**Robotic lawn mower with four driven wheels**

**Who and why**
- Owners of steep, lumpy gardens, where mowers with two driven wheels spin, get stuck or tear the turf.
- It mows unattended inside a buried boundary wire and returns to its dock.

**Volume and maker**
- 1,500 a year.
- The maker is a plastics moulder that builds garden machines. Assembly is by hand at benches with hand tools. Each production tool is built once, with no duplicate sets.

**Mowing**
- Cutting width at least 220 mm.
- Cutting height from 35 mm or lower to 65 mm or higher, set from the mower's own menu.
- Ground speed at least 0.45 m/s.
- 3.25 h on a charge at a mean draw of 80 W.

**Ground**
- Climb 50%.
- Keep all four wheels on ground that twists one axle 8° against the other, and take 30 N m of twist.
- Turn without scuffing the turf.

**Size and handling**
- At most 780 mm long, 500 mm wide and 400 mm high, ready to mow.
- At most 19 kg. One person carries it; the carrying point takes 155 N.
- Take a 75 N push on the nose.

**Docking station (existing)**
- Two sprung contacts 44 mm apart, 160 mm above the ground, on an arm 80 mm wide.
- 29.4 V, up to 8 A.

**Environment**
- Sun, rain, wet clippings; hosed clean, IPX5.
- Winter storage at -20 °C.

**Safety**
- IEC 60335-2-107: feet and hands kept from the blade on every side.
- The blade stops within 2 s when the mower is lifted or tilted, or when the stop control is pressed.

---

**Four wheels that stay down**

The climb sets the drives. I budget 15.5 kg, but my tally of pieces comes nearer 17 kg, so I size with 17. A 50% slope is 26.6°, and 17 × 9.81 × sin 26.6° = 75 N of pull. All four wheels are to share it, on ground that twists by 8°.

A rigid frame is the simplest layout, but on twisted ground it lifts a driven wheel. I split the mower into two bodies that roll against each other about a lengthwise axis at rear axle height. The front track is 306 mm, so 10° of roll lets one front wheel stand 306 × sin 10° = 53 mm above the other.

Four fixed wheels would turn by skidding, which the brief forbids. So the front wheels steer, 90° each way. To turn about the middle of the rear axle they need atan(385/148) = 69°. Steering also settles the wheel sizes. Large wheels suit rough ground, but two 310 mm wheels turned across the mower would take 620 mm, past the 500 mm limit. The rear wheels are 310 mm and fixed; the front ones are 116 mm.

The blade hangs between the axles, 210 mm ahead of the rear one on a 385 mm wheelbase. A 40 mm rise under the front wheels lifts it by 40 × 210/385 = 22 mm. Ahead of the front wheels it would rise by more than 40.

**Drives and steering**

Each rear wheel has a 40 W brushless motor with a 100:1 planetary gearbox, giving 7 N m rated and 14 peak at 32 rpm. Each front wheel has a 15 W hub motor with 1.2 N m rated. The rated pull is 2 × 7/0.155 + 2 × 1.2/0.058 = 132 N against the 75 needed for the slope alone.

On a steep side slope a rear wheel may carry half the mower, 83 N, with 67 N of side grip at 155 mm radius. If the two add up, the axle sees 83 × 26.6 mm + 67 × 155 mm = 12.6 N m at its outer bearing. The two 6001 bearings stand 15 mm apart, so the outer one sees about 0.9 kN, against a static rating near 2.3 kN. The 12 mm stainless journal sees 12.6 N m / 170 mm³ = 74 MPa in bending.

A steering axis passes within 5 mm of its tyre's middle. A quarter of the mower's weight, 42 N, at 0.8 friction on a 20 mm arm needs 0.7 N m. A worm gearmotor through a 17:34 spur pair gives 1.6 rated, and the worm holds the angle without power. The kingpin is a 15 mm aluminium 7075 tube with a 9 mm bore. If the whole peak pull, 267 N, pushes one front wheel into a kerb, it acts 79 mm below the housing: 21.1 N m / 288 mm³ = 73 MPa.

The kingpins also slide 5 mm. When the mower is lifted the wheels drop, and a magnet in each steering gear leaves its Hall switch. That makes the wheels themselves the lift sensor, at a price I return to below.

**The joint between the bodies**

A 30 mm stainless tube on the front body turns in two flanged polymer bushes in the rear body's sleeve. Its 24 mm bore carries the trunk cable, so no cable shows outside. Two 8 mm pins in 20.2 mm holes limit the roll. At 30 N m one pin alone, 35 mm off the axis, takes 860 N. It reaches 4 mm into the other flange, which sees 27 MPa there, and the pin bends with 860 N × 9 mm / 50 mm³ = 154 MPa.

**Blade and cutting height**

A four-pointed 250 mm blade sits directly on a 120 W, 3,000 rpm motor with 0.38 N m. The motor rides in a nylon cup on two 10 mm rods, through a wiper seal, from 30 to 75 mm of cut. A belt lift would need a brake or a worm gear. A Tr8x2 screw has a lead angle of 5.2°, below the friction angle of about 8°, and holds by itself at rest; creep under the blade's vibration is to be tested. Its gearmotor stands straight above it, ending 335 mm up. The height limit allows that, so no gears are needed beside the screw.

**Keeping feet out**

Grass must pass and feet must not. Solid skirts would flatten the grass, so I use combs. The front one's face stands 121 mm ahead of the blade's circle. The rear one closes the space between the rear wheels. Its tips are 30 mm above the ground, level with the blade's lowest cut, and their rear face is 82 mm behind the blade's circle. The price is ground clearance: 30 mm between the rear wheels. The side guards' tines stand about 60 mm outside the blade's circle. Ending 60 mm above the ground, they would leave the lowest cut open to a hand, so they too reach down to 30 mm. On ground twisted by 8° that leaves 30 − 190 × sin 8° × 213/385 = 15 mm under their rear ends; grounding on lumps is to be tested.

**Water, dock and wiring**

Each body is a tub with a cover. The covers close on a 3 mm sponge cord squeezed to 2.1, and the groove's inner wall is higher than the outer, so rain spills outward. The rear gearmotors fill the axle line and the cutting unit and steering fill the front body, so the battery lies behind the axle, behind a hatch underneath. The dock's arm enters a 90 mm channel and meets two 30 × 40 mm stainless plates. Display and main switch sit under a lid; the stop button stays outside.

The main board drives the rear wheels, and the front board drives everything ahead of the joint. Hub motor leads rise through the kingpins, and the blade motor's lead hangs in a loop for its 45 mm stroke. Three coils read the boundary wire. Motors, battery, display, switches, bearings and shaft seals are bought.

**How it is made**

One mould for each plastic piece suits 1,500 a year. Shells are ASA for the sun, with 3 mm walls and draft. Combs, side guards, rims and mudguards are glass-filled PP. Holes that lie across the mould's draw are mostly drilled in jigs. Flat metal is laser cut, which needs no press tools, and round pieces are turned from bar or heavy tube.

The roll tube and its sleeve are welded to their flanges first. The rest goes together with hand tools, adhesive, a hand press for the bearings and a hot tip for the inserts. The front body is built complete, its tube is pushed into the rear sleeve, and a washer and circlip go on from inside the open tub. Rear drives follow from outside, each complete on its plate, then board, cover, handle, battery, rear comb and wheels. Battery and blade come out from below with the combs in place.

**Check against the brief**

- Size: met, about 696 × 452 × 355 mm.
- Mass: open. The 15.5 kg budget and the 17 kg tally pass, but the ballast and brakes named below must share the remaining 2 kg; to be weighed with both.
- Cut: met, 250 mm wide, 30 to 75 mm high. The lift motor sets the height; its menu on the display is still to be written.
- Speed: met, 0.52 m/s.
- Running time: 25.2 V × 10.35 Ah = 261 Wh, or 3.26 h at 80 W. There is no margin, so the holding current of the brakes named below must fit within the 80 W; to be tested.
- Climb: the rated pull covers the 83 N that 19 kg would need on the slope alone, if the tyres grip at 0.5. With the nose light, the rear wheels' 90 N must do most of it, and the grass's rolling drag is still to be added to the sum. Also, above roughly 37 to 46% I estimate that the front axle carries less than its sliding wheel units weigh, so the switches report a lift. The controller could let the blade run there while the dropped wheel's motor current shows grip, but that signal is weak, and someone lifting the nose could meet a running blade. So a dropped wheel stops the blade at every angle, and on those slopes the mower doesn't cut. Not met: nose ballast, still to be worked out, must keep the kingpins seated at 50%.
- Twist: the 8° is met, with 10° of roll. At 30 N m the stop pins' 154 MPa is under the roughly 205 MPa yield of annealed stainless steel, but their welds and their narrow contact in the wider holes are still to be worked out; the plastic shells behind them are to be tested.
- Turning: the angles are met; scuffing to be tested on turf.
- Carrying: 155 N gives 39 N on each of four handle lugs, 3 MPa at the pins. The handle and the rim under the lugs are to be tested, and at 17 kg the load becomes 167 N, at the 19 kg limit 186 N; the test must add the jerk of lifting.
- Nose push: 75 N moves the bumper about 2 mm on its two TPU loops, at an estimated 20 N/mm each; to be tested.
- Dock: the fit is met, with the plates' middles 44 mm apart and 160 mm up, and 5 mm free each side of the arm. With the main switch off, only the charger's limit and the pack's own protection guard the charge, so the pack's data must show that it takes 8 A and by itself cuts off an overcharge or a charge in frost.
- IPX5: to be tested.
- Sun and wet clippings: ASA suits the sun, but the outer PP, nylon, PC and TPU pieces need UV-stabilised grades, not yet named; clogging is to be tested.
- Storage at -20 °C: the roll bushes should close by 0.12 of their 0.2 mm play; to be tested.
- Blade stop: about 1 s estimated, by electrical braking; to be tested. Raised by its rear end with the handle folded in, the mower drops no front wheel, and 385 × sin 26.6° = 172 mm up it tilts no more than on a 50% descent. The rear needs a lift switch of its own. No tilt sensor is named on the boards yet; one must be chosen that trips beyond the 50% slope.
- Blade access: not met at the sides, where the gap between side guard and rear tyre is 80 mm long at the height of the lowest cut, open to a hand. Nor is it met between the guards' tines: their gaps are 29 mm wide there, and the blade's circle is 190 − 125 = 65 mm behind their outer face, within reach of an 80 mm finger; the rest to be tested with the standard's probes, first under the front comb, whose tips stand 15 mm above the lowest cut. The side guards need closer tines, their gaps sized with the probes, and a tail toward the tyre, sized with the probes at both ends of the roll, where the tyre shifts 193 × sin 10° = 34 mm against it, at a cost in ground clearance.
- Volume: the processes suit 1,500 a year.

No wheel has a brake. Parked on a slope, the mower relies on gear friction and, only while it is switched on, on shorted windings. It could roll into someone, so all four wheel motors need brakes that close without power; their torque, room and holding current are to be worked out.

The model that follows has no closer tines or tails on its side guards, and no nose ballast, rear lift switch, tilt sensor or wheel brakes yet. All six hold up its release, as does the handle until it passes at the higher load.

design.py (build123d, millimetres) builds the pieces and their assembly, and ends with product, the parts list, where each made piece names the folder of its shop programs. Its other words: bodies: what moves as one, the first standing still; joins: how the copies of a body hold; joints: a tree, each at 0 in the pose drawn; stops: copies that meet at the end of a range; couples: gears, screws, belts and cables; rolls: how it runs on the floor; cables: drawn only; order: each copy with the way it comes from, and how far; show: about six seconds of the product at work; along: threaded on before the wire is fixed; yearly: how many are made in a year; spec: the ratings, loads, sizes and flows of such a product; drives: what moves each axis; tools: tool points with their payload. Part 1 of 4:

FILE: design.py
"""Articulated four-wheel-drive robot mower. x forward, y left, z up; the origin lies on the floor under the rear axle."""
import functools
from math import acos, atan2, copysign, cos, degrees, hypot, pi, radians, remainder, sin, sqrt, tan

from build123d import *


SIDES, MIDDLE = (-1, 1), [(0, 0)]  # right and left; the one place on an axis

# Axes
AXLE_Z = 155  # rear axle, and the roll axis between the bodies
WHEEL_Y = 193  # middle of a rear tyre
BLADE_X = 210
CUT_HEIGHT, CUT_LOW, CUT_HIGH = 60, 30, 75
STEER_X, STEER_Y = 385, 148
FRONT_R = 58
ROLL_RANGE, STEER_RANGE, WHEEL_DROP = 10, 90, 5

# Mouldings
WALL, THIN = 3, 2.5
DRAFT, FINE, PIN = 1.5, 0.6, 0.55  # degrees: walls; ribs, bosses and deep cores; core pins
COVE, ROOT = 1.5, 0.8  # inside corners: between walls; at ribs and bosses, and where room is short
SHUT_OFF = 3  # degrees, of an edge along which cavity and core meet
SEAT = 0.03  # where one curved face lies on another
MAGNET_D = 6
STRETCH, TYRE_STRETCH = 0.3, 1  # on the radius, where a soft piece grips its seat
O_CORD, O_GAP, O_SEAT = 1.5, 1.15, 50  # face O-rings, squeezed 23%
PILOT = {2.9: 2.3, 3.5: 2.8, 4.2: 3.3}  # holes for thread-forming screws
INSERT_HOLE, INSERT_L = {4: 5.6, 5: 6.4}, {4: 8, 5: 9.5}  # for heat-set inserts 6.3 and 7.1 over their knurls
INSERT_HEAD, INSERT_HEAD_T = 8.7, 1.1  # of a headed M5 insert
CLEAR = {3: 3.4, 4: 4.5, 5: 5.5, 6: 6.6}
CORD, CORD_GAP, TONGUE = 3, 2.1, 1.7  # sponge cord in a tub's groove, squeezed 30% by the cover's tongue
LIP_H, LIP_OUT, LIP_IN = 4, -2.2, -0.7  # the groove's outer wall
DAM_H, DAM_OUT, DAM_IN = 5.5, 2.4, 3.7  # its inner wall is higher, so that rain spills outward


def mirrored(half):
    """A whole outline from its half on the +y side."""
    return [*half, *[(p[0], -p[1], *p[2:]) for p in reversed(half) if p[1]]]


def box(x0, x1, y0, y1, r=0):
    return [(x0, y0, r), (x1, y0, r), (x1, y1, r), (x0, y1, r)]


def polar(r, angle):
    return r * cos(radians(angle)), r * sin(radians(angle))


def ring_of(r, count, first=0):
    return [polar(r, first + 360 * k / count) for k in range(count)]


def both(places):
    """Places on the left with their twins on the right."""
    return [(p[0], s * p[1], *p[2:]) for p in places for s in (SIDES if p[1] else (1,))]


# Rear body: outlines are corners (x, y, radius)
REAR_X0, REAR_X1, REAR_Y = -167, 80, 138
REAR_PLAN = mirrored([(REAR_X0, 82, 40), (-136, REAR_Y, 14), (REAR_X1, REAR_Y, 16)])
REAR_RIM = 188  # top of the tub's flange
HOOD = [(-190, 228), (-122, 233, 20), (-13, 363, 144), (110, 260), (110, 150), (-190, 150)]  # shelf and barrel from the side
HOOD_AXIS_Z = -650  # the hood is crowned about this line
BARREL_X, BARREL_Z, BARREL_R = 5, 160, 144
TUB_X0, TUB_X1, TUB_Y, TUB_Z = -130, 58, 114, 120
BULGE_X, BULGE_Y = 46, 134  # room for the drives
TUB_PLAN = mirrored([(TUB_X0, TUB_Y, 12), (-BULGE_X, TUB_Y, 3), (-BULGE_X, BULGE_Y, 7), (BULGE_X, BULGE_Y, 7), (BULGE_X, TUB_Y - 10, 3), (TUB_X1, TUB_Y - 10, 7)])
DOCK_Y, DOCK_X, DOCK_POST_Y = 45, -174, 75
FIN_T, FIN_PITCH, FINS, FIN_Z = 2.6, 12, 6, 135
DOCK_SLOT_Y, DOCK_SLOT_W, DOCK_SLOT_Z = 64, 7, 168
REAR_TOWERS = both([(-143, 30, 210), (-88, 123, 236), (62, 122, 262), (66, 70, 266)])  # x, y, top
BAY_PLAN, BAY_TOP = box(-112, -38, -92, 92, 6), 184  # battery bay
BAY_X, BAY_LEAD_Y = -75, 79
HATCH_SCREWS = both([(BAY_X + s * 46.5, y) for s in SIDES for y in (26, 82)])
HATCH_GAP, HATCH_FOAM = 1.6, 2.5  # the foam gasket, squeezed and free
PRONG_X, PRONG_PITCH, PRONG_Z, PRONG_W, PRONG_END, PRONG_TOP, PRONG_T = -68, 51, 82, 16, 53, 96, 3
CHARGE_Y, CHARGE_Z, CHARGE_PITCH, CHARGE_W, CHARGE_H, CHARGE_T = 22, 160, 22, 30, 40, 2
CHARGE_GASKET_T, SPACER_D, SPACER_L, BAR_W, BAR_T, BAR_EYE = 2.5, 7, 5, 12, 3, 36
MAIN_AT, MAIN_SIZE, MAIN_HOLES = (-60, 0, 197), (100, 144), both([(-43, 65), (17, 65)])
REAR_COIL = (40, 85)
VENT = (40, -75)

# Lid, trim, display, stop button, handle
LID_LIFT, LID_Y, LID_NOTCH = 4.5, 68, 30
HINGE_X, HINGE_Z, HINGE_R, HINGE_Y0, HINGE_Y1, HINGE_LUG, HINGE_HOLE = 68, 292.7, 3.2, 42, 56, 4, 3  # the hole of ISO 8745 and ISO 8751
HINGE_PLAN, HINGE_PLATE_T, HINGE_SCREW = box(40, 73.5, 35, 63, 5), 2, (50, 49)
LID_OPEN = 114.5  # it leans on the pod
CATCHES, CATCH_Z, CATCH_GAP = both([(-134, 22)]), 230.6, 1.5  # the magnets that keep the lid shut
DRAIN_W, RAIN_PROBES = 18, [(40, 0), (49, 0)]  # the stop button's well drains forward over the probes
STOP_X, STOP_FLOOR, STOP_D, STOP_TOP, STOP_TRAVEL = 7, 293, 44, 311, 3
STOP_WELL, SURROUND_R, SURROUND_ROWS, SURROUND_STEP = 52, 33, (28.5, 31), 7.5
SWITCH_X, SWITCH_WELL, GUTTER_Z, GUTTER_W = -124, 26, 228, 8  # the display's recess drains through the main switch's well and under the lid's tab
SPILL_Z, SPILL_W, TAB_DISH = 238, 18, box(-150, -141, -19, 19, 3)
LID_PLAN = mirrored([(-146, 25, 5), (-134, 30, 4), (-116, LID_Y, 16), (HINGE_X - 6, LID_Y, 3), (HINGE_X - 6, LID_NOTCH, 3), (STOP_X - LID_NOTCH, LID_NOTCH, 27)])
TRIM_PLAN = [(68, 70, 2), (-117, 70, 17), (-136, 32, 2), (-146, 37, 2), (-125, 82, 26), (68, 82, 2)]
TRIM_T, TRIM_SCREWS = 2.2, [(40, 76), (-94, 76), (-134, 50)]
SCREEN_TILT, SCREEN_R, SCREEN_L, SCREEN_W = 35, 131, 86, 118
HANDLE_Z, HANDLE_Y, HANDLE_LEG, HANDLE_H, HANDLE_BAR, HANDLE_D, HANDLE_LEAF = 199.6, 73, 16, 35, 13, 9, 14
GRIP_X, GRIP_Z = -154, 197  # finger recess behind the handle
PIVOT_DOWN, PIVOT_OUT, PIVOT_R, PIVOT_W, PIVOT_EYE, PIVOT_LUG, PIVOT_HOLE = 4.2, 4.4, 3.4, 8.6, 3.2, 4.4, HINGE_HOLE  # from the foot of the handle's legs
SPRING_PIN_D = 3.05  # a light coiled pin as it sits in its holes, 3.15 to 3.35 when free
HANDLE_OPEN, HANDLE_MAGNET = 113, (-65, 15)

# Rear drive
PAD_Y, PAD_W, PAD_H, PLATE_T = 141, 82, 64, 4
GASKET_T, GASKET_GAP, GASKET_HOLE = 3, 2.4, 10.5  # flat gaskets, free and squeezed by 20%
PAD_BOSS, PAD_COLLAR = 12.5, 10
PAD_SLIT = 1  # a flat on the pad's ring leaves room for the mould's steel under the tub's flange
PLATE_Y = PAD_Y + GASKET_GAP + PLATE_T  # outer face of the motor plate
PLATE_SCREWS = [(x, y) for x in (-32, 32) for y in (-22, 22)]
MOTOR_D, MOTOR_L, MOTOR_SCREWS = 52, 118, ring_of(21.5, 4, 45)
HOUSING_D, HOUSING_FLANGE, HOUSING_NOSE, HOUSING_L, HOUSING_PILOT = 54, 8, 35, 30, 32
AXLE_D, AXLE_SEAL_D, AXLE_HEX, AXLE_FLATS = 12, 15, 17, 10  # ISO 15 bearing 6001
JOURNAL = 0.006  # k5, over a bearing's bore
AXLE_IN, AXLE_FLAT_END, OUTER_BEARING, AXLE_HEX_AT = -19, -4, 15, 32
BEARING_D, BEARING_SEAT, BEARING_SHOULDER = 28, 27.99, 25  # 6001 and 6902 alike; the seat is M7

# Rear wheel, about the tyre's middle
TYRE_R, TREAD_R, TYRE_HALF, TYRE_WALL, BEAD_R, KNOBS, KNOB_DIMPLE = 155, 150, 30.5, 2.4, 126, 36, 4.5
RIM_R, RIM_HALF, DISH_R, DISH_FLOOR_R, DISH_Z, RIM_HUB_Z = 134, 33, 104, 92, 5, 11
RIM_SCREWS, DIMPLE_R, DIMPLE_TURN = 8, 119, 8
BEAD_KEYS, BEAD_KEY_H, BEAD_KEY_T = 16, 5, 2.4  # they drive the tyre
CAP_D, CAP_H, CAP_SEAT = 42, 8, 37
AXLE_END = WHEEL_Y + RIM_HUB_Z - WALL - PLATE_Y

# Mudguard: section (radius, distance from the motor plate, corner radius)
GUARD_SECTION = [(140, -1.4), (175.5, 2, 4), (178.5, 50, 45), (172, 71, 7), (140, 78)]
GUARD_EDGE_R, GUARD_HALF, GUARD_LEAN, GUARD_ARM, GUARD_SCREW_R, GUARD_SCREW_PITCH = 166, 57, 36, 30.5, 158, 11
ARM_W, ARM_ROOT, BAND_W, BAND_H, LUG_T, GUARD_BEAD = 22, 30, 20, 1.6, 4, 2.5

# Roll joint
ROLL_REAR, ROLL_FRONT, ROLL_T, ROLL_W, ROLL_H = 71, 88, 5, 106, 50  # the flanges' backs and sizes
ROLL_SCREWS = [(y, z) for y in (-44, 44) for z in (-16, 16)]
TUBE_D, TUBE_BORE, TUBE_X0, TUBE_X1 = 30, 24, 26, 104
TUBE_PLAY = 0.2  # in its bushes, which close by 0.12 at -20 C
SLEEVE_D, SLEEVE_BORE, SLEEVE_X0, SLEEVE_X1 = 40, 34, 34, 80.8
ROLL_PORT = SLEEVE_D + 3
ROLL_PIN_Y, ROLL_PIN_D = 35, 8
ROLL_PINS = [(s * ROLL_PIN_Y, 0) for s in SIDES]
ROLL_HOLE_D = round(ROLL_PIN_D + 4 * ROLL_PIN_Y * sin(radians(ROLL_RANGE / 2)), 1)
ROLL_CLIP_X = SLEEVE_X0 - 5
BUSH_FLANGE, SEAL_FACE = 2, 55  # the counterface of a V-40A

# Front body
FRONT_X0, BODY_X0, SPINE_Y = 88, 100, 79
WINGS = [(338, SPINE_Y, 26), (341, 180, 34), (415, 180, 32), (455, 62, 8), (467, 53, 10)]
FRONT_PLAN = mirrored([(FRONT_X0, SPINE_Y, 12), *WINGS])
BODY_PLAN = mirrored([(BODY_X0, SPINE_Y, 12), *WINGS])
FRONT_RIM, FLOOR_Z, KEEL_Z = 185, 150, 126
KEEL_PLAN = box(BODY_X0 + 1.5, 272, -55, 55, 10)
ROOF_X, ROOF_Z, ROOF_R, BROW_H, BROW_STEP = 200, 251, 1800, 11, 0.7
HUMP_PLAN = mirrored([(FRONT_X0 + 11, 61, 10), (385, 61, 30), (408, 0, 70)])
HUMP_Z, HUMP_FLAT, HUMP_R, HUMP_BLEND = 272, 250, 700, 4
BADGE_X, BADGE_H = 347, 6
BADGE_PLAN = mirrored([(-40, 30, 14), (4, 46, 30), (42, 22, 18)])
FRONT_TOWERS = both([(116, 65, 228), (310, 65, 226), (354, 121, 220), (420, 121, 212), (452, 0, 212)])
FRONT_AT, FRONT_SIZE, FRONT_HOLES = (360, 0, 162), (156, 104), both([(-70, 45), (70, 45)])
FRONT_COILS = both([(434, 78)])

# Pod
NECK_PLAN, NECK_RIBS, NECK_PITCH, NECK_TOP = box(113, 243, -50, 50, 24), 6, 5, 306
NECK_WALL, NECK_LIP, NECK_SQUEEZE = 4, 3, 0.6  # the pod presses the neck's lip onto the cover's chimney
POD_PLAN = mirrored([(100, 62, 14), (279, 57, 14)])
POD_Z, POD_X, POD_DECK, POD_DECK_R, POD_TOP, POD_TOP_R = 302, 189, 338, 700, 355, 600
CROWN_PLAN = mirrored([(111, 56, 24), (263, 54, 24)])
CROWN_FOOT, CROWN_DRAFT, CAP_INSET = 328, 35, 16.5
LOUVRE_PITCH, LOUVRE_W, SIDE_LOUVRES, END_LOUVRES = 8.5, 3.6, 12, 7
POD_SCREWS, POD_SEAT = both([(136, 27), (220, 27)]), 288
POD_PEGS, GROMMET_Z = [(178, -26), (178, 26)], POD_TOP - 10

# Side guard
DECK_PLAN = [(92, 60), (92, 101, 8), (166, 139, 14), (178, 186, 12), (250, 190, 300), (321, 186, 6), (350, 140), (350, 60)]
DOME_X, DOME_Y = 208, -70
DECK_SECTION = [(100, 194), (189, 186, 4), (200, 163, 5), (310, 138), (310, 20), (100, 20)]
SKIRT_Z, ARCH_X, ARCH_PITCH, ARCH_W, ARCH_Z = CUT_LOW, 223, 34.5, 27, 95  # the tines reach down to the lowest cut
HOLE_D, HOLE_PITCH, SLOTS, SLOT_STEP, SLOT_W = 4.5, 8.5, 19, 3.2, 5.5
GUARD_FLANGE, GUARD_SCREWS = box(124, 300, 58, SPINE_Y + 4, 3), [(BLADE_X + k * 70, 65) for k in (-1, 0, 1)]
COMB_RIBS = [ARCH_X + (k + 0.5) * ARCH_PITCH for k in range(2)]
SWEEP_D, SWEEP_Z = 146, 138  # the room of a steered wheel

# Front comb: it keeps feet and hands from the blade and lets the grass through
COMB_X, COMB_R, COMB_D, COMB_Y, COMB_Z, COMB_PITCH, COMB_GAP, COMB_ARCH_Z, COMB_GAPS = 456, 332, 48, 95, 45, 30, 22, 100, 6
COMB_END_D = 12  # the end tines' gussets leave room for the steered wheels
COMB_SCREWS = both([(444, 15), (444, 45), (420, 75)])

# Rear comb, with the front comb's pitch and gaps: it shuts the way to the blade between the rear wheels, down to the lowest cut
REAR_COMB_X, REAR_COMB_D, REAR_COMB_Y, REAR_COMB_Z, REAR_COMB_ARCH_Z, REAR_COMB_GAPS = 8, 42, 155, CUT_LOW, 80, 10
REAR_COMB_SCREWS, REAR_COMB_HOLE = both([(30, 45), (30, 105)]), 5
REAR_COMB_PEGS, COMB_PEG_D, COMB_PEG_PLAY, COMB_PEG_SLOT = both([(20, 75)]), 4, 0.3, 6.5

# Bumper
BUMPER_X, BUMPER_R, BUMPER_D, BUMPER_Y, BUMPER_Z0, BUMPER_Z1 = 518, 480, 21, 174, 149, 198
MOUNT_Y, MOUNT_Z, MOUNT_X, MOUNT_L, MOUNT_W, MOUNT_H = 155, 168, 433, 35, 24, 28
MOUNT_BULGE, MOUNT_WALL, MOUNT_END = 5.5, 2.7, 4  # in TPU 95A a mount starts at 20 N/mm, and folds 20 mm under less than 200 N
BUMP_SENSORS, MAGNET_X, MAGNET_T, BUMP_MAGNET_D = both([(455.5, 30)]), 499, 5, 20

# Cutting unit, about the blade's underside
BLADE_D, BLADE_T, BLADE_TIP, BLADE_ROOT, BEVEL, BEVEL_L = 250, 2, 18, 52, 25, 65
BLADE_SCREWS, SPINDLE_D = ring_of(16, 4), 10
HUB_D, HUB_FLANGE, HUB_NECK, HUB_L, HUB_SET_Z, HUB_SPIGOT = 44, 8, 22, 18, 13, 16
CUP_Z, CUP_R, CUP_H, CUP_SCREWS = 27, 37, 145, ring_of(23, 4, 45)
SHIELD_R, SHIELD_DROP, SHIELD_T = 109, 10, 1.5
SEAT_D, SEAT_FLATS, MOTOR_SPIGOT = 54.4, 46, 25  # the motor is clamped on metal, and sheds its heat through seat and shield
RODS, ROD_D, ROD_Z0, ROD_POST, ROD_Z1, BUSH_D, BUSH_L = [(-42, -40), (-42, 40)], 10, 152, 177, 262, 12, 25
SCREW_X, LEAD, NUT_SCREWS, NUT_L, NUT_FLANGE = -54, 2, ring_of(8, 4, 45), 11, 3.5  # ISO 2904 Tr8x2
FOOT_Z, FOOT_D, FOOT_W = 177.5, 15, 5  # the lead screw stands in an ISO 15 bearing 696
COUPLING_D, THRUST_T, THRUST_PLAY, CROSS_PIN_D = 16, 1.5, 0.2, 2
LIFT_SCREWS, HOME_AT, BRIDGE_T, BRIDGE_SCREWS = [(0, -13), (0, 13)], (-58, 25), 3, both([(-42, 26)])
LIFT_Z = ROD_Z1 + BRIDGE_T
WIPER_D, WIPER_H = 85, 7

# Steering, about the kingpin, with +y outward
UPRIGHT_T, UPRIGHT_Y, UPRIGHT_TOP, UPRIGHT_R, UPRIGHT_W, UPRIGHT_NOSE = 4, -24, 125, 40, 30, 24
UPRIGHT_SCREWS, KNUCKLE_SCREWS = [(-9, -14), (9, -14), (0, 17)], [(-31, 0), (31, 0)]
KINGPIN_D, KINGPIN_BORE, KINGPIN_FLATS, KINGPIN_TOP, COLLAR_D, COLLAR_H, LEAD_SLOT = 15, 9, 12, 197, 48, 11, (6, 9)
KINGPIN_BUSH, KINGPIN_SEAL_D, KINGPIN_SEAL_W = 17, 24, 5  # ISO 3547 bushes 15x17
BOSS_Z, BOSS_TOP, BOSS_D, BOSS_NOSE, BOSS_SCREWS = 137, 177, 56, 36, ring_of(22, 3, 90)
MODULE, GEAR_TEETH, PINION_TEETH, GEAR_W, GEAR_HUB, BACKLASH = 1.5, 34, 17, 8, 11, 0.3
GEAR_Z = BOSS_TOP + WHEEL_DROP  # a lifted wheel drops until its gear lies on the housing
RING_BORE, RING_D, RING_T, RIB_D, RIB_CRUSH, DROP_SENSOR_Y = 22, 36, 4, 1.6, 0.2, -15.5  # the magnet in the gear, and its Hall switch
PINION_W, PINION_HUB_D, PINION_HUB_L, MOTOR_SHAFT_D, SHAFT_FLAT, WORM_SPIGOT = 10, 16, 7, 6, 2.5, 10
PINION_Z = GEAR_Z + GEAR_W - PINION_W
PINION_Y = -MODULE * (GEAR_TEETH + PINION_TEETH) / 2
STEER_PLATE_Z, STEER_PLATE_T = 194, 2
STEER_POSTS = [(x, y) for x in (-23, 23) for y in (-45, -68)]
STEER_PEGS, STEER_PEG_D = [(x, (STEER_POSTS[0][1] + STEER_POSTS[1][1]) / 2) for x, _ in STEER_POSTS[::2]], 3  # they set the mesh
WORM_SCREWS = [(x, PINION_Y + y) for x in (-9, 9) for y in (9, -24)]

# Front wheel, along its axle from the upright's outer face
HUB_MOTOR_D, HUB_MOTOR_Z0, HUB_MOTOR_Z1, HUB_AXLE_FLATS = 82, 4, 44, 8
FRONT_SEAT_R, FRONT_TYRE_Z, FRONT_TYRE_W, FRONT_TREAD_R, FRONT_LUGS = 45, 7, 44, 54, 16
DOME_R, DOME_Z, FRONT_CAP_R, FRONT_CAP_Z = 43, 55, 23, 66
FRONT_HUB_SCREWS = ring_of(12, 3, 90)
KNUCKLE_R, KNUCKLE_D, KNUCKLE_SEAT = 51, 30, 4


# ---- Shapes that many pieces share

def outline(corners, inset=0, z=0, plane=Plane.XY):
    """A closed wire through corners (x, y, radius), moved inward by inset."""
    points = [Vector(c[0], c[1], z) for c in corners]
    sense = copysign(1, sum(a.X * b.Y - a.Y * b.X for a, b in zip(points, points[1:] + points[:1])))
    bends = []
    for k, corner in enumerate(corners):
        come, go = (points[k] - points[k - 1]).normalized(), (points[(k + 1) % len(points)] - points[k]).normalized()
        turn = atan2(come.cross(go).Z, come.dot(go)) * sense
        tip = points[k] + Vector(-come.Y - go.Y, come.X + go.X) * (sense * inset / (1 + come.dot(go)))
        r = max(corner[2] - copysign(1, turn) * inset, 0.3) if len(corner) > 2 and corner[2] else 0
        run = r * tan(abs(turn) / 2)
        bends.append([tip - come * run, tip + (go - come).normalized() * (r / cos(turn / 2) - r), tip + go * run] if r else [tip])
    edges = []
    for bend, following in zip(bends, bends[1:] + bends[:1]):
        edges += [Edge.make_three_point_arc(*bend)] if len(bend) == 3 else []
        edges.append(Edge.make_line(bend[-1], following[0]))
    return plane.from_local_coords(Wire(edges))


def prism(corners, z0, z1, inset=0, draft=0, plane=Plane.XY):
    """An outline drawn from z0 to z1, narrowing on its way by the draft."""
    start = outline(corners, inset, z0, plane)
    if not draft:
        return Solid.extrude(Face(start), plane.z_dir * (z1 - z0))
    end = outline(corners, inset + abs(z1 - z0) * tan(radians(draft)), z1, plane)
    if len(start.edges()) > len(corners):
        return Solid.make_loft([start, end], ruled=True)
    walls = [Face(Wire.make_polygon([a @ 0, a @ 1, b @ 1, b @ 0])) for a, b in zip(start.edges(), end.edges())]
    return Solid(Shell([Face(start), *walls, Face(end)]))


def spun(section, inset=0, angle=360):
    """A section (radius, z, corner radius) turned about z."""
    return Solid.revolve(Face(outline(section, inset, plane=Plane.XZ)), angle, Axis.Z)


def peg(at, d, z0, z1, draft=0, plane=Plane.XY):
    """A round post, d across at z0, narrowing toward z1 by the draft."""
    base = Plane(plane.from_local_coords((at[0], at[1], z0)), x_dir=plane.x_dir, z_dir=plane.z_dir * copysign(1, z1 - z0))
    if not draft:
        return Solid.make_cylinder(d / 2, abs(z1 - z0), base)
    return Solid.make_cone(d / 2, d / 2 - abs(z1 - z0) * tan(radians(draft)), abs(z1 - z0), base)


def dome(x, top, radius, reach=300):
    """All that lies under a wide spherical crown."""
    rise = sqrt(radius**2 - reach**2)
    arc = Edge.make_three_point_arc((-reach, 0, rise), (0, 0, radius), (reach, 0, rise))
    side = Wire([arc, *Wire.make_polygon([(reach, 0, rise), (reach, 0, rise - 150), (-reach, 0, rise - 150), (-reach, 0, rise)], close=False).edges()])
    half = degrees(atan2(reach, rise))
    return Solid.revolve(Face(side).rotate(Axis.X, -half), 2 * half, Axis.X).translate((x, 0, top - radius))


def softened(solid, radius, way=(0, 0, 1)):
    """The solid with a radius where its top meets its walls."""
    rise = {face: face.normal_at(face.edges()[0].position_at(0.5)).dot(Vector(way)) for face in solid.faces()}
    walls = {edge for face, up in rise.items() if abs(up) < 0.25 for edge in face.edges()}
    return solid.fillet(radius, [edge for face, up in rise.items() if up >= 0.25 for edge in face.edges() if edge in walls])


def inside_corners(piece, where=lambda p: True):
    """The sharp edges in a piece's hollows, chosen by their middles."""
    sides = {}
    for face in piece.faces():
        for edge in face.edges():
            sides.setdefault(edge, []).append(face)
    pairs = [(edge, faces) for edge, faces in sides.items() if len(faces) == 2 and where(edge @ 0.5)]
    return [edge for edge, (a, b) in pairs if a.normal_at(edge @ 0.5).cross(b.normal_at(edge @ 0.5)).dot(edge % 0.5) < -0.5]


def level(*heights):
    return lambda p: any(abs(p.Z - z) < 0.01 for z in heights)


def common(a, b):
    return (a & b).solids()[0]


def hexagon(flats):
    return ring_of(flats / sqrt(3), 6)


def across(y):
    """Sketch plane seen from the right side, at y: local x and y are the product's x and z, local z is -y."""
    return Plane.XZ.offset(-y)


def side_plane(side, y=0):
    """On the rear axle, with z pointing outward and y up."""
    return Plane((0, side * y, AXLE_Z), x_dir=(-side, 0, 0), z_dir=(0, side, 0))


def roll_plane(way, x=0):
    """On the roll axis, with z pointing forward (1) or back (-1) and y up."""
    return Plane((x, 0, AXLE_Z), x_dir=(0, way, 0), z_dir=(way, 0, 0))


def steer_plane(side):
    """On the floor under a kingpin, with y pointing outward."""
    return Plane((STEER_X, side * STEER_Y, 0), x_dir=(side, 0, 0))


def steer_places(places):
    return [tuple(steer_plane(s).from_local_coords(p))[:2] for s in SIDES for p in places]


def shifted(places, by):
    return [(p[0] + by[0], p[1] + by[1]) for p in places]


def tower(x, y, foot, top, hollow=False):
    """A hollow post that brings a cover screw up to the cover's boss."""
    return peg((x, y), 9, top - WALL, foot - 1, -FINE) if hollow else peg((x, y), 13.5, top, foot + 1, -FINE)


def rim_of(plan, z):
    """The flange under a cover, with the groove for its cord."""
    flange = prism(plan, z + LIP_H, z - WALL, LIP_OUT, DRAFT) - prism(plan, z, z + LIP_H + 1, LIP_IN, -DRAFT)
    return flange + (prism(plan, z - 1, z + DAM_H, DAM_OUT, FINE) - prism(plan, z - 2, z + DAM_H + 1, DAM_IN, -FINE))


def rebate(plan, z):
    """What is cut from a cover's edge to leave its tongue."""
    return prism(plan, z + CORD_GAP - 1, z + DAM_H + 0.5, TONGUE, DRAFT)


def pilot(at, d, mouth, bottom, plane=Plane.XY):
    """A cored hole that narrows from its mouth and is d across 4 deep."""
    return peg(at, d + 8 * tan(radians(PIN)), mouth, bottom, PIN, plane)


def pad(wall, face, bore, guide, screws, plane):
    """A mounting pad on a wall: a ring round the bore, a boss and collar for each insert's head, and ribs between them."""
    ribs = [prism(box(bore / 2 + 1, hypot(*p) - 5, -1, 1), face - 1, wall - 4, 0, -FINE).rotate(Axis.Z, degrees(atan2(p[1], p[0]))) for p in screws]
    bosses = [peg(p, PAD_BOSS, face, wall - 4, -FINE, plane) + peg(p, PAD_COLLAR, face + GASKET_GAP - INSERT_HEAD_T, face, -FINE, plane) for p in screws]
    return [peg((0, 0), bore + 6, face, wall - 4, -FINE, plane), *bosses, *[plane.from_local_coords(rib) for rib in ribs]]


def pad_holes(wall, face, bore, guide, screws, plane):
    """The bore, which narrows in the wall to guide what passes through it, and the inserts' holes."""
    collar = face + GASKET_GAP - INSERT_HEAD_T
    port = peg((0, 0), bore, face, wall + 0.5, PIN, plane) + peg((0, 0), guide + 0.25, wall + 0.5, wall - 7, PIN, plane)
    return [port, *[pilot(p, INSERT_HOLE[5], collar, min(collar - INSERT_L[5], wall), plane) for p in screws]]


def pad_relief(wall, width, rim, plane):
    """The draft under a flange that overhangs a pad."""
    return prism(box(-width / 2, width / 2, rim - WALL - AXLE_Z - 5, rim - WALL - AXLE_Z + 0.2), wall + 1, wall + 40, 0, -FINE, plane)


# ---- The skin: outer bodies that shells and covers are cut from; an inset gives the room inside

@functools.cache
def hood(lift=0):
    """All that lies under the rear shelf and barrel, raised by lift."""
    line = Axis((0, 0, HOOD_AXIS_Z), (1, 0, 0))
    edges = outline(HOOD, -lift, plane=Plane.XZ).edges()
    barrel = edges.filter_by(GeomType.CIRCLE).sort_by(SortBy.LENGTH)[-1]
    smooth = Edge.make_spline([barrel @ (k / 8) for k in range(9)], [barrel % 0, barrel % 1])
    return Solid.revolve(Face(Wire([smooth if edge == barrel else edge for edge in edges])).rotate(line, -13), 26, line)


def on_hood(x, y, lift=0):
    """The plane that touches the hood over x, y."""
    top = max(hood(lift).find_intersection_points(Axis((x, y, 0), (0, 0, 1))), key=lambda hit: hit[0].Z)
    return Plane(top[0], x_dir=top[1].cross(Vector(1, 1, 0)), z_dir=top[1])


SCREEN = Plane((BARREL_X - SCREEN_R * sin(radians(SCREEN_TILT)), 0, BARREL_Z + SCREEN_R * cos(radians(SCREEN_TILT))),
               x_dir=(cos(radians(SCREEN_TILT)), 0, sin(radians(SCREEN_TILT))), z_dir=(-sin(radians(SCREEN_TILT)), 0, cos(radians(SCREEN_TILT))))
HANDLE = Plane((REAR_X0 + (HANDLE_Z - REAR_RIM - CORD_GAP) * tan(radians(DRAFT)), 0, HANDLE_Z), x_dir=(0, -1, 0), z_dir=(-cos(radians(DRAFT)), 0, sin(radians(DRAFT))))
PIVOT = HANDLE.from_local_coords((0, -PIVOT_DOWN, PIVOT_OUT))
PIVOT_REACH = PIVOT_W / 2 + 0.3 + PIVOT_LUG


@functools.cache
def rear_skin(inset=0):
    foot = REAR_RIM + CORD_GAP - bool(inset)
    body = softened(common(prism(REAR_PLAN, foot, 320, inset, DRAFT), hood(-inset)), 5 - inset)
    x = SCREEN.origin.X
    recess = common(prism(box(x - 38, x + 38, -62, 62, 6), 230, 320, 1 - inset, -DRAFT), prism(box(-80, 80, -80, 80), -inset, 60, plane=SCREEN))
    drain = prism(box(STOP_X, REAR_X1 + 10, -DRAIN_W / 2, DRAIN_W / 2), STOP_FLOOR - inset, 320, -inset, -3)
    wells = [peg((STOP_X, 0), STOP_WELL + 2 * inset, STOP_FLOOR - inset, 320, -3), peg((SWITCH_X, 0), SWITCH_WELL + 2 * inset, GUTTER_Z - inset, 260, -3)]
    ways = ((box(SWITCH_X, x - 36, -SPILL_W / 2, SPILL_W / 2), SPILL_Z), (box(GRIP_X - 5, SWITCH_X, -GUTTER_W / 2, GUTTER_W / 2), GUTTER_Z), (TAB_DISH, GUTTER_Z),
            (box(REAR_X0 - 10, GRIP_X, HANDLE_LEG - HANDLE_Y, HANDLE_Y - HANDLE_LEG, 4), GRIP_Z))
    pockets = prism([(p[0] + 10 * (p[0] > HINGE_X), *p[1:]) for p in HINGE_PLAN], 280, 320, -0.2 - inset, -FINE) - hood(-HINGE_PLATE_T - inset)
    return body.cut(recess, drain, *wells, *[prism(plan, floor - inset, 260, -inset, -DRAFT) for plan, floor in ways], pockets, pockets.mirror(Plane.XZ)).solids()[0]


@functools.cache
def hump_top(lift=0):
    fall = 20
    run = HUMP_R * tan(radians(fall / 2))
    return prism([(60, HUMP_Z), (HUMP_FLAT + run, HUMP_Z, HUMP_R), (520, HUMP_Z - (520 - HUMP_FLAT - run) * tan(radians(fall))), (520, 150), (60, 150)], -90, 90, -lift, plane=Plane.XZ)


BADGE_LEAN = degrees(atan2(BADGE_X - HUMP_FLAT, sqrt(HUMP_R**2 - (BADGE_X - HUMP_FLAT) ** 2)))
BADGE = Pos(HUMP_FLAT, 0, HUMP_Z - HUMP_R) * Rot(0, BADGE_LEAN, 0) * Pos(0, 0, HUMP_R)


@functools.cache
def front_skin(inset=0):
    foot = FRONT_RIM + CORD_GAP - bool(inset)
    body = softened(common(prism(FRONT_PLAN, foot, 260, inset or BROW_STEP, DRAFT), dome(ROOF_X, ROOF_Z - inset, ROOF_R - inset)), 4 - inset)
    hump = softened(common(prism(HUMP_PLAN, 222, 280, inset - 2, 4), hump_top(-inset)), 5 - inset)
    skin = (body + hump).solids()[0]
    if inset:
        return skin
    roof = skin.faces().filter_by(lambda face: face.inner_wires())[0]
    return (skin.fillet(HUMP_BLEND, roof.inner_wires()[0].edges()) + common(prism(FRONT_PLAN, foot, 260, 0, DRAFT), dome(ROOF_X, ROOF_Z - BROW_H, ROOF_R))).solids()[0]


@functools.cache
def chassis_skin(inset=0):
    top = FRONT_RIM + bool(inset)
    body = softened(prism(BODY_PLAN, top, FLOOR_Z + inset, 1 + inset, 1), 4 - inset, (0, 0, -1))
    keel = softened(prism(KEEL_PLAN, FLOOR_Z + 10, KEEL_Z + inset, inset, 1), 4 - inset, (0, 0, -1))
    return (body + keel).solids()[0]


@functools.cache
def tub_skin(inset=0):
    body = softened(prism(TUB_PLAN, REAR_RIM + bool(inset), TUB_Z + inset, inset, 1), 4 - inset, (0, 0, -1))
    return (body - prism(BAY_PLAN, TUB_Z - 1, BAY_TOP + inset, -inset, 1)).solids()[0]


def crown(inset=0):
    """The louvred hip of the pod."""
    return prism(CROWN_PLAN, CROWN_FOOT - 2, POD_TOP + 1, inset / cos(radians(CROWN_DRAFT)) - 1.4, CROWN_DRAFT)


def pod_top(depth):
    return dome(POD_X, POD_TOP - depth, POD_TOP_R - depth, 130)


@functools.cache
def pod_skin(inset=0):
    base = softened(common(prism(POD_PLAN, POD_Z - bool(inset), 345, inset, 2), dome(POD_X, POD_DECK - inset, POD_DECK_R - inset, 130)), 4 - inset)
    return (base + common(crown(inset), pod_top(THIN + inset))).solids()[0]


@functools.cache
def deck_skin(inset=0):
    """The left side guard before its comb is cut."""
    top = spun(DECK_SECTION, inset, 140).rotate(Axis.Z, 20).translate((DOME_X, DOME_Y, 0))
    body = common(prism(DECK_PLAN, SKIRT_Z - bool(inset), 200, inset - 1.524, 1), top)
    return (body - prism(FRONT_PLAN, 130, 200, -1.8 - inset, -1)).solids().sort_by(SortBy.VOLUME)[-1]


def bumper_arc(depth):
    return Solid.make_cylinder(BUMPER_R - depth, 100, Plane((BUMPER_X - BUMPER_R, 0, BUMPER_Z0 - 20), x_dir=(-1, 0, 0)))


@functools.cache
def bumper_skin(inset=0):
    bar = prism(box(-BUMPER_Y, BUMPER_Y, BUMPER_Z0, BUMPER_Z1, 8), BUMPER_X - 70, BUMPER_X + 5, inset - 0.4, 1, Plane.YZ)
    return softened(common(bar, bumper_arc(inset)), 5 - inset, (1, 0, 0))


def guard_skin(inset=0, half=75):
    """A mudguard's body, with its middle on +y."""
    return spun(GUARD_SECTION, inset, 2 * half).rotate(Axis.Z, 90 - half)


# ---- Rear body

def dock_slots():
    return [prism(box(DOCK_X - 6, REAR_X0 + LIP_OUT - 0.4, s * DOCK_SLOT_Y - DOCK_SLOT_W / 2, s * DOCK_SLOT_Y + DOCK_SLOT_W / 2), DOCK_SLOT_Z, 200, 0, -SHUT_OFF) for s in SIDES]


MOTOR_PADS = [(BULGE_Y, PAD_Y, MOTOR_D + 1.5, MOTOR_D, PLATE_SCREWS, side_plane(s)) for s in SIDES]
SLEEVE_PAD = (TUB_X1, ROLL_REAR - GASKET_GAP, ROLL_PORT, SLEEVE_D, ROLL_SCREWS, roll_plane(1))
TUBE_PAD = (-BODY_X0 - 1.5, -ROLL_FRONT - GASKET_GAP, ROLL_PORT, TUBE_D, ROLL_SCREWS, roll_plane(-1))
PAD_ROOM, ROLL_ROOM = PAD_W - 2, ROLL_W + 2


def charge_plane(side):
    """On the tub's drafted rear wall, with z pointing into the docking channel."""
    return Plane((TUB_X0 + (REAR_RIM - CHARGE_Z) * tan(radians(1)), side * CHARGE_Y, CHARGE_Z), x_dir=(0, -1, 0), z_dir=(-cos(radians(1)), 0, -sin(radians(1))))


CHARGE_HOLES = [(0, -CHARGE_PITCH / 2), (0, CHARGE_PITCH / 2)]


def coil_socket(at, floor):
    return peg(at, 17, floor + 10, floor - 1, -1) - pilot(at, 12.2, floor + 10, floor)


def make_rear_tub(drilled=True):
    floor, under = TUB_Z + WALL, REAR_RIM - WALL
    corner = prism(REAR_PLAN, under + 1, FIN_Z, -1, DRAFT)
    fin_side = [(-190, under + 1), (-190, FIN_Z), (TUB_X0 + 16, FIN_Z, 10), (TUB_X0 + 19, under + 1)]
    with BuildPart() as tub:
        add([tub_skin(), rim_of(REAR_PLAN, REAR_RIM)])
        fillet(inside_corners(tub.part, level(under, BAY_TOP)), COVE)
        # Cooling fins under both rear corners, and the cheeks of the docking channel
        fins = [prism(box(-190, -100, s * y, s * (y + FIN_T)), under + 1, FIN_Z - 1, 0, FINE) for s in SIDES for y in (DOCK_Y, *[DOCK_POST_Y - FIN_T + k * FIN_PITCH for k in range(FINS)])]
        zone = common(softened(corner, 8, (0, 0, -1)), prism(fin_side, -150, 150, plane=Plane.XZ))
        add([common(fin, zone) for fin in fins])
        for side in SIDES:
            y0, y1 = sorted((side * DOCK_Y, side * DOCK_POST_Y))
            add(prism(box(DOCK_X, DOCK_X + 3.6, y0, y1), under + 1, FIN_Z, 0, FINE))
            add([prism(box(DOCK_X + 1.5, REAR_X0 + 12, side * y, side * (y + FIN_T)), under + 1, FIN_Z, 0, FINE) for y in (DOCK_Y, DOCK_POST_Y - FIN_T)])
        add(prism(box(DOCK_X - 0.3, REAR_X0 + LIP_OUT + 1, -DOCK_POST_Y - 1.5, DOCK_POST_Y + 1.5, 1), REAR_RIM + 1, under, 0, DRAFT))
        at_edge = lambda p: p.X < DOCK_X + 1 or p.X < REAR_PLAN[1][0] and abs(p.Y) > REAR_Y - 8  # the flange leaves no room for a radius
        fillet(inside_corners(tub.part, lambda p: FIN_Z + 0.01 < p.Z < under + 0.01 and not at_edge(p)), ROOT)
        add(dock_slots(), mode=Mode.SUBTRACT)
        # Lugs for the handle's pins
        lug = prism([(PIVOT.X - 3, REAR_RIM), (PIVOT.X - 2.9, PIVOT.Z + 3, 2.8), (PIVOT.X + 2.9, PIVOT.Z + 3, 2.8), (PIVOT.X + 3.1, REAR_RIM)], -80, 80, plane=Plane.XZ)
        middles = [s * DOCK_SLOT_Y + k * (PIVOT_REACH - PIVOT_LUG / 2) for s in SIDES for k in SIDES]
        add([common(lug, prism(box(DOCK_X - 5, REAR_X0, y - PIVOT_LUG / 2, y + PIVOT_LUG / 2), REAR_RIM, HANDLE_Z, 0, FINE)) for y in middles])
        # Pads for the drive units and the roll sleeve
        add([*[pad_relief(BULGE_Y, PAD_ROOM, REAR_RIM, side_plane(s)) for s in SIDES], pad_relief(TUB_X1, ROLL_ROOM, REAR_RIM, roll_plane(1))], mode=Mode.SUBTRACT)
        add([solid for sizes in (*MOTOR_PADS, SLEEVE_PAD) for solid in pad(*sizes)])
        add([prism(box(-10, 10, under - AXLE_Z - PAD_SLIT, under - AXLE_Z), BULGE_Y + 0.5, PAD_Y + 1, 0, -FINE, side_plane(s)) for s in SIDES], mode=Mode.SUBTRACT)
        fillet(inside_corners(tub.part, lambda p: TUB_X1 - 2 < p.X < ROLL_REAR - GASKET_GAP - 0.1 and abs(p.Y) < ROLL_W / 2 and p.Z < under - COVE), ROOT)
        add(tub_skin(WALL), mode=Mode.SUBTRACT)
        fillet(inside_corners(tub.part, level(floor)), COVE)
        add([solid for sizes in (*MOTOR_PADS, SLEEVE_PAD) for solid in pad_holes(*sizes)], mode=Mode.SUBTRACT)
        # Towers for the cover, bosses for board and hatch, socket for the docking coil
        add([tower(x, y, under, top) for x, y, top in REAR_TOWERS])
        add([*[peg(p, 6.4, MAIN_AT[2], BAY_TOP + 1, -1) for p in shifted(MAIN_HOLES, MAIN_AT)], *[peg(p, 2 * INSERT_HOLE[4], floor + 9, floor - 1, -1) for p in HATCH_SCREWS], coil_socket(REAR_COIL, floor)])
        add([prism(box(x, x + copysign(8, BAY_X - x), y - 2, y + 2), floor + 8, floor - 1, 0, -1) for x, y in HATCH_SCREWS])
        # Blind bosses and two pegs for the rear comb
        add([peg(p, 8.4, floor + 13, floor - 1, -1) for p in REAR_COMB_SCREWS])
        fillet(inside_corners(tub.part, lambda p: any(hypot(p.X - x, p.Y - y) < 5 for x, y in REAR_COMB_SCREWS)), ROOT)
        add([peg(p, COMB_PEG_D, TUB_Z, REAR_COMB_UNDER, FINE) + peg(p, COMB_PEG_D - 2 * WALL * tan(radians(FINE)), REAR_COMB_UNDER, REAR_COMB_UNDER - 1, 30) for p in REAR_COMB_PEGS])
        fillet(inside_corners(tub.part, prism(REAR_PLAN, REAR_RIM - 0.1, REAR_RIM + 0.1, DAM_OUT + 0.5).is_inside), ROOT)
        fillet(inside_corners(tub.part, lambda p: level(floor)(p) and p.X > 0 and abs(p.Y - REAR_COIL[1]) < 10 and hypot(p.X - REAR_COIL[0], p.Y - REAR_COIL[1]) > 8), ROOT)
        add([tower(x, y, under, top, hollow=True) for x, y, top in REAR_TOWERS], mode=Mode.SUBTRACT)
        add([*[peg(p, CLEAR[4], p[2] - 5, p[2] + 1) for p in REAR_TOWERS], *[pilot(p, PILOT[2.9], MAIN_AT[2], BAY_TOP + 2) for p in shifted(MAIN_HOLES, MAIN_AT)],
             *[pilot(p, PILOT[4.2], TUB_Z, floor + 11) for p in REAR_COMB_SCREWS],
             *[pilot(p, INSERT_HOLE[4], TUB_Z, TUB_Z + 9.5) for p in HATCH_SCREWS], peg((BAY_X, BAY_LEAD_Y), 20, BAY_TOP - 1, BAY_TOP + 5), peg(VENT, 12.3, TUB_Z - 1, floor + 1)], mode=Mode.SUBTRACT)
        if drilled:
            add([peg(p, SPACER_D + 0.2, 1, -5, 0, charge_plane(s)) for s in SIDES for p in CHARGE_HOLES], mode=Mode.SUBTRACT)
            add(peg((PIVOT.X, PIVOT.Z), HINGE_HOLE, -80, 80, 0, Plane.XZ), mode=Mode.SUBTRACT)
    return tub.part


def cover_bosses(towers, skin):
    """Short bosses that hang from a cover's roof onto the towers."""
    return [common(peg((x, y), 8.4, top, top + 40, -FINE), skin) for x, y, top in towers]


def cover_pilots(towers, skin):
    return [common(pilot((x, y), PILOT[4.2], top, top + 40), skin) for x, y, top in towers]

def make_rear_cover(drilled=True):
    x, r = SCREEN.origin.X, SURROUND_R
    surround = prism(mirrored([(HINGE_PLAN[0][0] - 3, r, 3), (STOP_X - r, r, r - 1)]), 280, 320, 0, -FINE) - hood(-0.5)
    dimples = [shifted([polar(row, 180 + k * SURROUND_STEP)], (STOP_X, 0))[0] for row in SURROUND_ROWS for k in range(-18, 19)]
    with BuildPart() as cover:
        add(rear_skin())
        add([rear_skin(WALL), rebate(REAR_PLAN, REAR_RIM)], mode=Mode.SUBTRACT)
        fillet(inside_corners(cover.part, lambda p: p.Z > STOP_FLOOR - WALL - 0.1 and abs(p.Y) < r and p.X > STOP_X - r), COVE)
        fillet(inside_corners(cover.part, lambda p: abs(SCREEN.to_local_coords(p).Z) < 0.01 or level(GRIP_Z, GUTTER_Z)(p)), ROOT)
        fillet(inside_corners(cover.part, lambda p: SWITCH_X + SWITCH_WELL < p.X < STOP_X - r and p.Z > SPILL_Z), ROOT)
        fillet(inside_corners(cover.part, lambda p: level(GRIP_Z - WALL)(p) and p.X < REAR_X0 + 2), ROOT)
        fillet(inside_corners(cover.part, lambda p: p.X < GRIP_X + 5 and GUTTER_W * 3 < abs(p.Y) < HANDLE_Y and p.Z > GRIP_Z), ROOT)
        fillet(inside_corners(cover.part, lambda p: 0 < p.X - SWITCH_X < 20 and abs(p.Y) < SPILL_W / 2 + 0.5 and SPILL_Z - 0.5 < p.Z < SPILL_Z + 5), ROOT)
        # The dimpled surround of the stop button
        add([surround, *[peg(p, 1.5, on_hood(*p).origin.Z - 1.3, 310, -1) for p in dimples if abs(p[1]) > DRAIN_W / 2 or p[0] < STOP_X]], mode=Mode.SUBTRACT)
        add(cover_bosses(REAR_TOWERS, hood(-1.5)))
        add([common(peg(p, 9.5, CATCH_Z - 3, CATCH_Z + 5, -1), hood(-1.5)) for p in CATCHES])
        add([*cover_pilots(REAR_TOWERS, hood(-THIN)), *[peg(p, MAGNET_D + 0.1, CATCH_Z - 3, CATCH_Z) for p in CATCHES], *[peg(p, CLEAR[3], STOP_FLOOR - 5, STOP_FLOOR + 1) for p in RAIN_PROBES]], mode=Mode.SUBTRACT)
        # Display and switches
        add([prism(box(x - 26, x + 31, -52, 52, 3), 235, 300), peg((STOP_X, 0), 16.2, STOP_FLOOR - 5, STOP_FLOOR + 1), peg((SWITCH_X, 0), 16.2, GUTTER_Z - 5, GUTTER_Z + 1)], mode=Mode.SUBTRACT)
        if drilled:
            add([peg((0, 0), CLEAR[3], 1, -7, 0, on_hood(*p)) for p in both([*TRIM_SCREWS, HINGE_SCREW])], mode=Mode.SUBTRACT)
    return cover.part


def make_left_hinge_plate(drilled=True):
    lug = prism([(HINGE_X - 5, HINGE_Z - 3.5), (HINGE_X - 3.6, HINGE_Z + 3.6, 3.2), (HINGE_X + 3.6, HINGE_Z + 3.6, 3.2), (HINGE_X + 5, HINGE_Z - 8.5)], -80, 0, plane=Plane.XZ)
    with BuildPart() as plate:
        add(common(prism(HINGE_PLAN, 280, 320, 0, FINE), hood()))
        add([common(lug, prism(box(HINGE_X - 9, HINGE_X + 9, y, y + HINGE_LUG), HINGE_Z - 9, HINGE_Z + 5, 0, FINE)) for y in (HINGE_Y0 - HINGE_LUG - 0.2, HINGE_Y1 + 0.2)])
        add(hood(SEAT - HINGE_PLATE_T), mode=Mode.SUBTRACT)
        if drilled:
            add([peg((0, 0), CLEAR[3], 1, -4, 0, on_hood(*HINGE_SCREW)), peg((HINGE_X, HINGE_Z), HINGE_HOLE, -LID_Y, 0, 0, Plane.XZ)], mode=Mode.SUBTRACT)
    return plate.part


def make_right_hinge_plate(drilled=True):
    return mirror(make_left_hinge_plate(drilled), Plane.XZ)


def lid_plan(inset=0):
    return prism(LID_PLAN, 225, 315, inset - 0.4, FINE)


def make_lid(drilled=True):
    with BuildPart() as lid:
        add(common(lid_plan(), hood(LID_LIFT)))
        add(hood(SEAT), mode=Mode.SUBTRACT)
        add(common(prism(LID_PLAN, 225, 315, 1.6, FINE), hood(LID_LIFT - THIN)), mode=Mode.SUBTRACT)
        for side in SIDES:
            y0, y1 = side * HINGE_Y0, side * HINGE_Y1
            add([peg((HINGE_X, HINGE_Z), 2 * HINGE_R, y0, y1, 0, Plane.XZ),
                 prism([(HINGE_X - 8, HINGE_Z + 1.6), (HINGE_X, HINGE_Z - 1.5), (HINGE_X, HINGE_Z + 2.4), (HINGE_X - 8, HINGE_Z + 3.6)], y0, y1, plane=Plane.XZ)])
        add([common(peg(p, 9, CATCH_Z, CATCH_Z + 8, -1), hood(LID_LIFT - 1.5)) - hood(SEAT) for p in CATCHES])
        add([peg(p, MAGNET_D + 0.1, CATCH_Z, CATCH_Z + CATCH_GAP + 2) for p in CATCHES], mode=Mode.SUBTRACT)
        # Finger grip on the tab
        ribs = [prism(box(-144, -133, y - 1, y + 1, 0.6), 225, 250) for y in range(-18, 19, 6)]
        add([common(rib, hood(LID_LIFT + 0.1)) - hood(LID_LIFT - 0.8) for rib in ribs], mode=Mode.SUBTRACT)
        if drilled:
            add(peg((HINGE_X, HINGE_Z), 3.2, -LID_Y, LID_Y, 0, Plane.XZ), mode=Mode.SUBTRACT)
    return lid.part


def make_left_trim(drilled=True):
    with BuildPart() as trim:
        add(common(prism(TRIM_PLAN, 225, 315, -0.4, FINE), hood(TRIM_T)))
        add(hood(SEAT), mode=Mode.SUBTRACT)
        if drilled:
            add([peg((0, 0), CLEAR[3], 4, -1, 0, on_hood(*p)) for p in TRIM_SCREWS], mode=Mode.SUBTRACT)
    return trim.part


def make_right_trim(drilled=True):
    return mirror(make_left_trim(drilled), Plane.XZ)


BUTTON_H = 9


def make_stop_button():
    r = STOP_D / 2
    with BuildPart() as button:
        add(spun([(0, 0), (r, 0), (r - 0.3, BUTTON_H - 1.5, 4), (8, BUTTON_H, 30), (0, BUTTON_H)]))
        add(spun([(7, -1), (r - 2, -1), (r - 2.3, BUTTON_H - 3.6, 2), (7.2, BUTTON_H - 2.2)]), mode=Mode.SUBTRACT)
        rib = common(prism(box(0, r, -0.8, 0.8), BUTTON_H, 0, 0, 1), spun([(6, 1), (r - 1, 1), (r - 1.3, BUTTON_H - 2.6, 3), (6, BUTTON_H - 1.2)]))
        add([rib.rotate(Axis.Z, 60 * k + 30) for k in range(6)])
        add(pilot((0, 0), 10.1, 0, BUTTON_H - THIN), mode=Mode.SUBTRACT)  # socket for the switch's plunger
    return button.part


def handle_outline():
    y, inner, low = HANDLE_Y, HANDLE_Y - HANDLE_LEG, HANDLE_H - HANDLE_BAR
    return [(-y, 0, 2.5), (-inner, 0, 2.5), (-inner, low - 1, 2), (0, low + 1.5, 500), (inner, low - 1, 2), (inner, 0, 2.5), (y, 0, 2.5), (y, HANDLE_H - 3, 4), (0, HANDLE_H + 1.5, 500), (-y, HANDLE_H - 3, 4)]


def handle_notch():
    """The room that the cover takes under the handle's top leaf."""
    return prism(box(-100, 100, -10, HANDLE_H - 6), 0, -HANDLE_LEAF - 30, 0, -SHUT_OFF)


def make_handle(drilled=True):
    tongue = [(1, PIVOT_OUT - PIVOT_R), (-PIVOT_DOWN - PIVOT_R, PIVOT_OUT - PIVOT_R, PIVOT_R - 0.1), (-PIVOT_DOWN - PIVOT_R, PIVOT_OUT + PIVOT_R, PIVOT_R - 0.1), (1, PIVOT_OUT + PIVOT_R)]
    with BuildPart() as handle:
        add(softened(prism(handle_outline(), -HANDLE_LEAF, HANDLE_D, -0.2, 1), 2))
        add([prism(tongue, y, y + PIVOT_EYE, plane=Plane.YZ) for s in SIDES for y in (s * DOCK_SLOT_Y - PIVOT_W / 2, s * DOCK_SLOT_Y + PIVOT_W / 2 - PIVOT_EYE)])  # two eyes to a leg
        add([prism(handle_outline(), -HANDLE_LEAF - 1, HANDLE_D - 2, 2, 1), handle_notch()], mode=Mode.SUBTRACT)
        fillet(inside_corners(handle.part, level(HANDLE_D - 2)), 1)
        add(peg(HANDLE_MAGNET, MAGNET_D + 2.5, 0, HANDLE_D - 1, -1))
        add([peg(HANDLE_MAGNET, MAGNET_D + 0.1, 0, 3.2), peg(HANDLE_MAGNET, MAGNET_D - 2, 3.2, HANDLE_D - 2, 1)], mode=Mode.SUBTRACT)
        add([prism(box(s * 54 - 0.5, s * 54 + 0.5, 15, 50), HANDLE_D - 0.5, HANDLE_D + 1) for s in SIDES], mode=Mode.SUBTRACT)  # seams beside the grip
        if drilled:
            add(peg((-PIVOT_DOWN, PIVOT_OUT), PIVOT_HOLE, -HANDLE_Y, HANDLE_Y, 0, Plane.YZ), mode=Mode.SUBTRACT)
    return handle.part


HATCH_TOP = TUB_Z - HATCH_GAP
HATCH_PLAN = box(BAY_X - 53.5, BAY_X + 53.5, -102, 102, 8)


def make_hatch(drilled=True):
    under = HATCH_TOP - WALL
    finger = [(-PRONG_W / 2 - 9, under + 1), (-PRONG_W / 2 - 1, 96, 20), (-PRONG_W / 2, PRONG_Z - 8, 3), (PRONG_W / 2, PRONG_Z - 8, 3), (PRONG_W / 2 + 1, 96, 20), (PRONG_W / 2 + 9, under + 1)]
    with BuildPart() as hatch:
        add(prism(HATCH_PLAN, HATCH_TOP, under - 5, 0, DRAFT))
        add(prism(HATCH_PLAN, under, under - 6, 2.2, -DRAFT), mode=Mode.SUBTRACT)
        # Posts that bottom on the inserts, and the fence that locates the battery
        add([peg(p, 8, TUB_Z, HATCH_TOP - 1) for p in HATCH_SCREWS])
        add(prism(box(BAY_X - 36.4, BAY_X + 36.4, -71, 71, 6), HATCH_TOP - 1, HATCH_TOP + 8, 0, 1) - prism(box(BAY_X - 34.2, BAY_X + 34.2, -68.3, 68.3, 4), HATCH_TOP - 2, HATCH_TOP + 9, 0, -1))
        blade = prism(box(PRONG_X - 0.4, PRONG_X + 3.6, -100, 100), under + 1, PRONG_Z - 9, 0, FINE)
        # Two gussets stiffen each finger, trap its nut, and stop the prong from turning
        gusset = [(PRONG_X - 16, under + 1), (PRONG_X - 3, PRONG_TOP + 0.2), (PRONG_X + 1.5, PRONG_TOP + 0.2), (PRONG_X + 1.5, PRONG_Z - 5), (PRONG_X + 11, PRONG_Z - 5), (PRONG_X + 26, under + 1)]
        for k in (-1, 0, 1):
            add(common(prism(finger, PRONG_X - 2, PRONG_X + 5, plane=Plane.YZ).translate((0, k * PRONG_PITCH, 0)), blade))
            add([common(prism(gusset, -5, 5, plane=across(y)), prism(box(-100, 0, y - 1.4, y + 1.4), under + 2, PRONG_Z - 7, 0, FINE)) for y in (k * PRONG_PITCH + s * 5.3 for s in SIDES)])
        trap = lambda p: p.Z < under - 0.1 and (abs(remainder(p.Y, PRONG_PITCH)) < 5.3 and p.X > PRONG_X or p.Z < PRONG_TOP + 0.3)  # nut and prong need square corners
        fillet(inside_corners(hatch.part, lambda p: abs(p.X - BAY_X) < 40 and p.Z < TUB_Z and not trap(p) or level(under)(p)), ROOT)
        add([peg(p, CLEAR[4], under - 1, TUB_Z + 1) for p in HATCH_SCREWS], mode=Mode.SUBTRACT)
        if drilled:
            add([peg((0, 0), CLEAR[5], 1, -5, 0, prong_plane(k)) for k in (-1, 0, 1)], mode=Mode.SUBTRACT)
    return hatch.part


PRONG_FINGER = 4 - 2 * (HATCH_TOP - WALL + 1 - PRONG_Z) * tan(radians(FINE))


def prong_plane(k):
    """On the rear face of a hatch finger."""
    return Plane((PRONG_X + 1.6 - PRONG_FINGER / 2, k * PRONG_PITCH, PRONG_Z), x_dir=(0, -1, 0), z_dir=(-cos(radians(FINE)), 0, -sin(radians(FINE))))


REAR_COMB_UNDER, REAR_COMB_FOOT = TUB_Z - WALL, REAR_COMB_X - (TUB_Z - REAR_COMB_Z) * tan(radians(SHUT_OFF))


def make_rear_comb():
    x, foot, front, under, tip = REAR_COMB_X, REAR_COMB_FOOT, REAR_COMB_X + REAR_COMB_D, REAR_COMB_UNDER, REAR_COMB_Z
    w, low = COMB_GAP / 2, tip - 5
    gusset = prism([(x + 1.5, under + 1), (foot + 1.5, tip), (foot + 12, tip), (front - 3, under + 1)], -5, 5, plane=Plane.XZ)
    web = common(gusset, prism(box(foot - 5, front, -1.7, 1.7), TUB_Z, tip - 1, 0, PIN))
    arch = prism([(-w - 1, low), (0.5 - w, REAR_COMB_ARCH_Z, 10), (w - 0.5, REAR_COMB_ARCH_Z, 10), (w + 1, low)], foot - 5, front, plane=Plane.YZ)
    ends = [prism([(s * (REAR_COMB_Y - 1.5), low), (s * REAR_COMB_Y, under), (s * WHEEL_Y, under), (s * WHEEL_Y, low)], foot - 5, front + 5, plane=Plane.YZ) for s in SIDES]
    with BuildPart() as comb:
        with BuildSketch(Plane.XZ):
            add(Face(outline([(x, TUB_Z), (foot, tip), (foot + WALL, tip), (x + WALL, under, COVE), (front, under), (front, TUB_Z)])))
        extrude(amount=REAR_COMB_Y, both=True)
        add([web.translate((0, (k - REAR_COMB_GAPS / 2) * COMB_PITCH, 0)) for k in range(REAR_COMB_GAPS + 1)])
        fillet(inside_corners(comb.part), ROOT)
        add([*[arch.translate((0, (k - (REAR_COMB_GAPS - 1) / 2) * COMB_PITCH, 0)) for k in range(REAR_COMB_GAPS)], *ends], mode=Mode.SUBTRACT)
        # A hole and a slot for the tub's pegs, the screws' holes, and a notch that leaves the vent open
        with BuildSketch(Plane.XY.offset(TUB_Z)):
            with Locations(REAR_COMB_PEGS[0]):
                Circle((COMB_PEG_D + COMB_PEG_PLAY) / 2)
            with Locations(REAR_COMB_PEGS[1]):
                SlotOverall(COMB_PEG_SLOT, COMB_PEG_D + COMB_PEG_PLAY, rotation=90)
            with Locations(*REAR_COMB_SCREWS):
                Circle(REAR_COMB_HOLE / 2)
            with Locations((front, VENT[1])):
                SlotCenterToCenter(2 * (front - VENT[0]), COMB_GAP - 2)
        extrude(amount=-WALL, mode=Mode.SUBTRACT)
    return comb.part
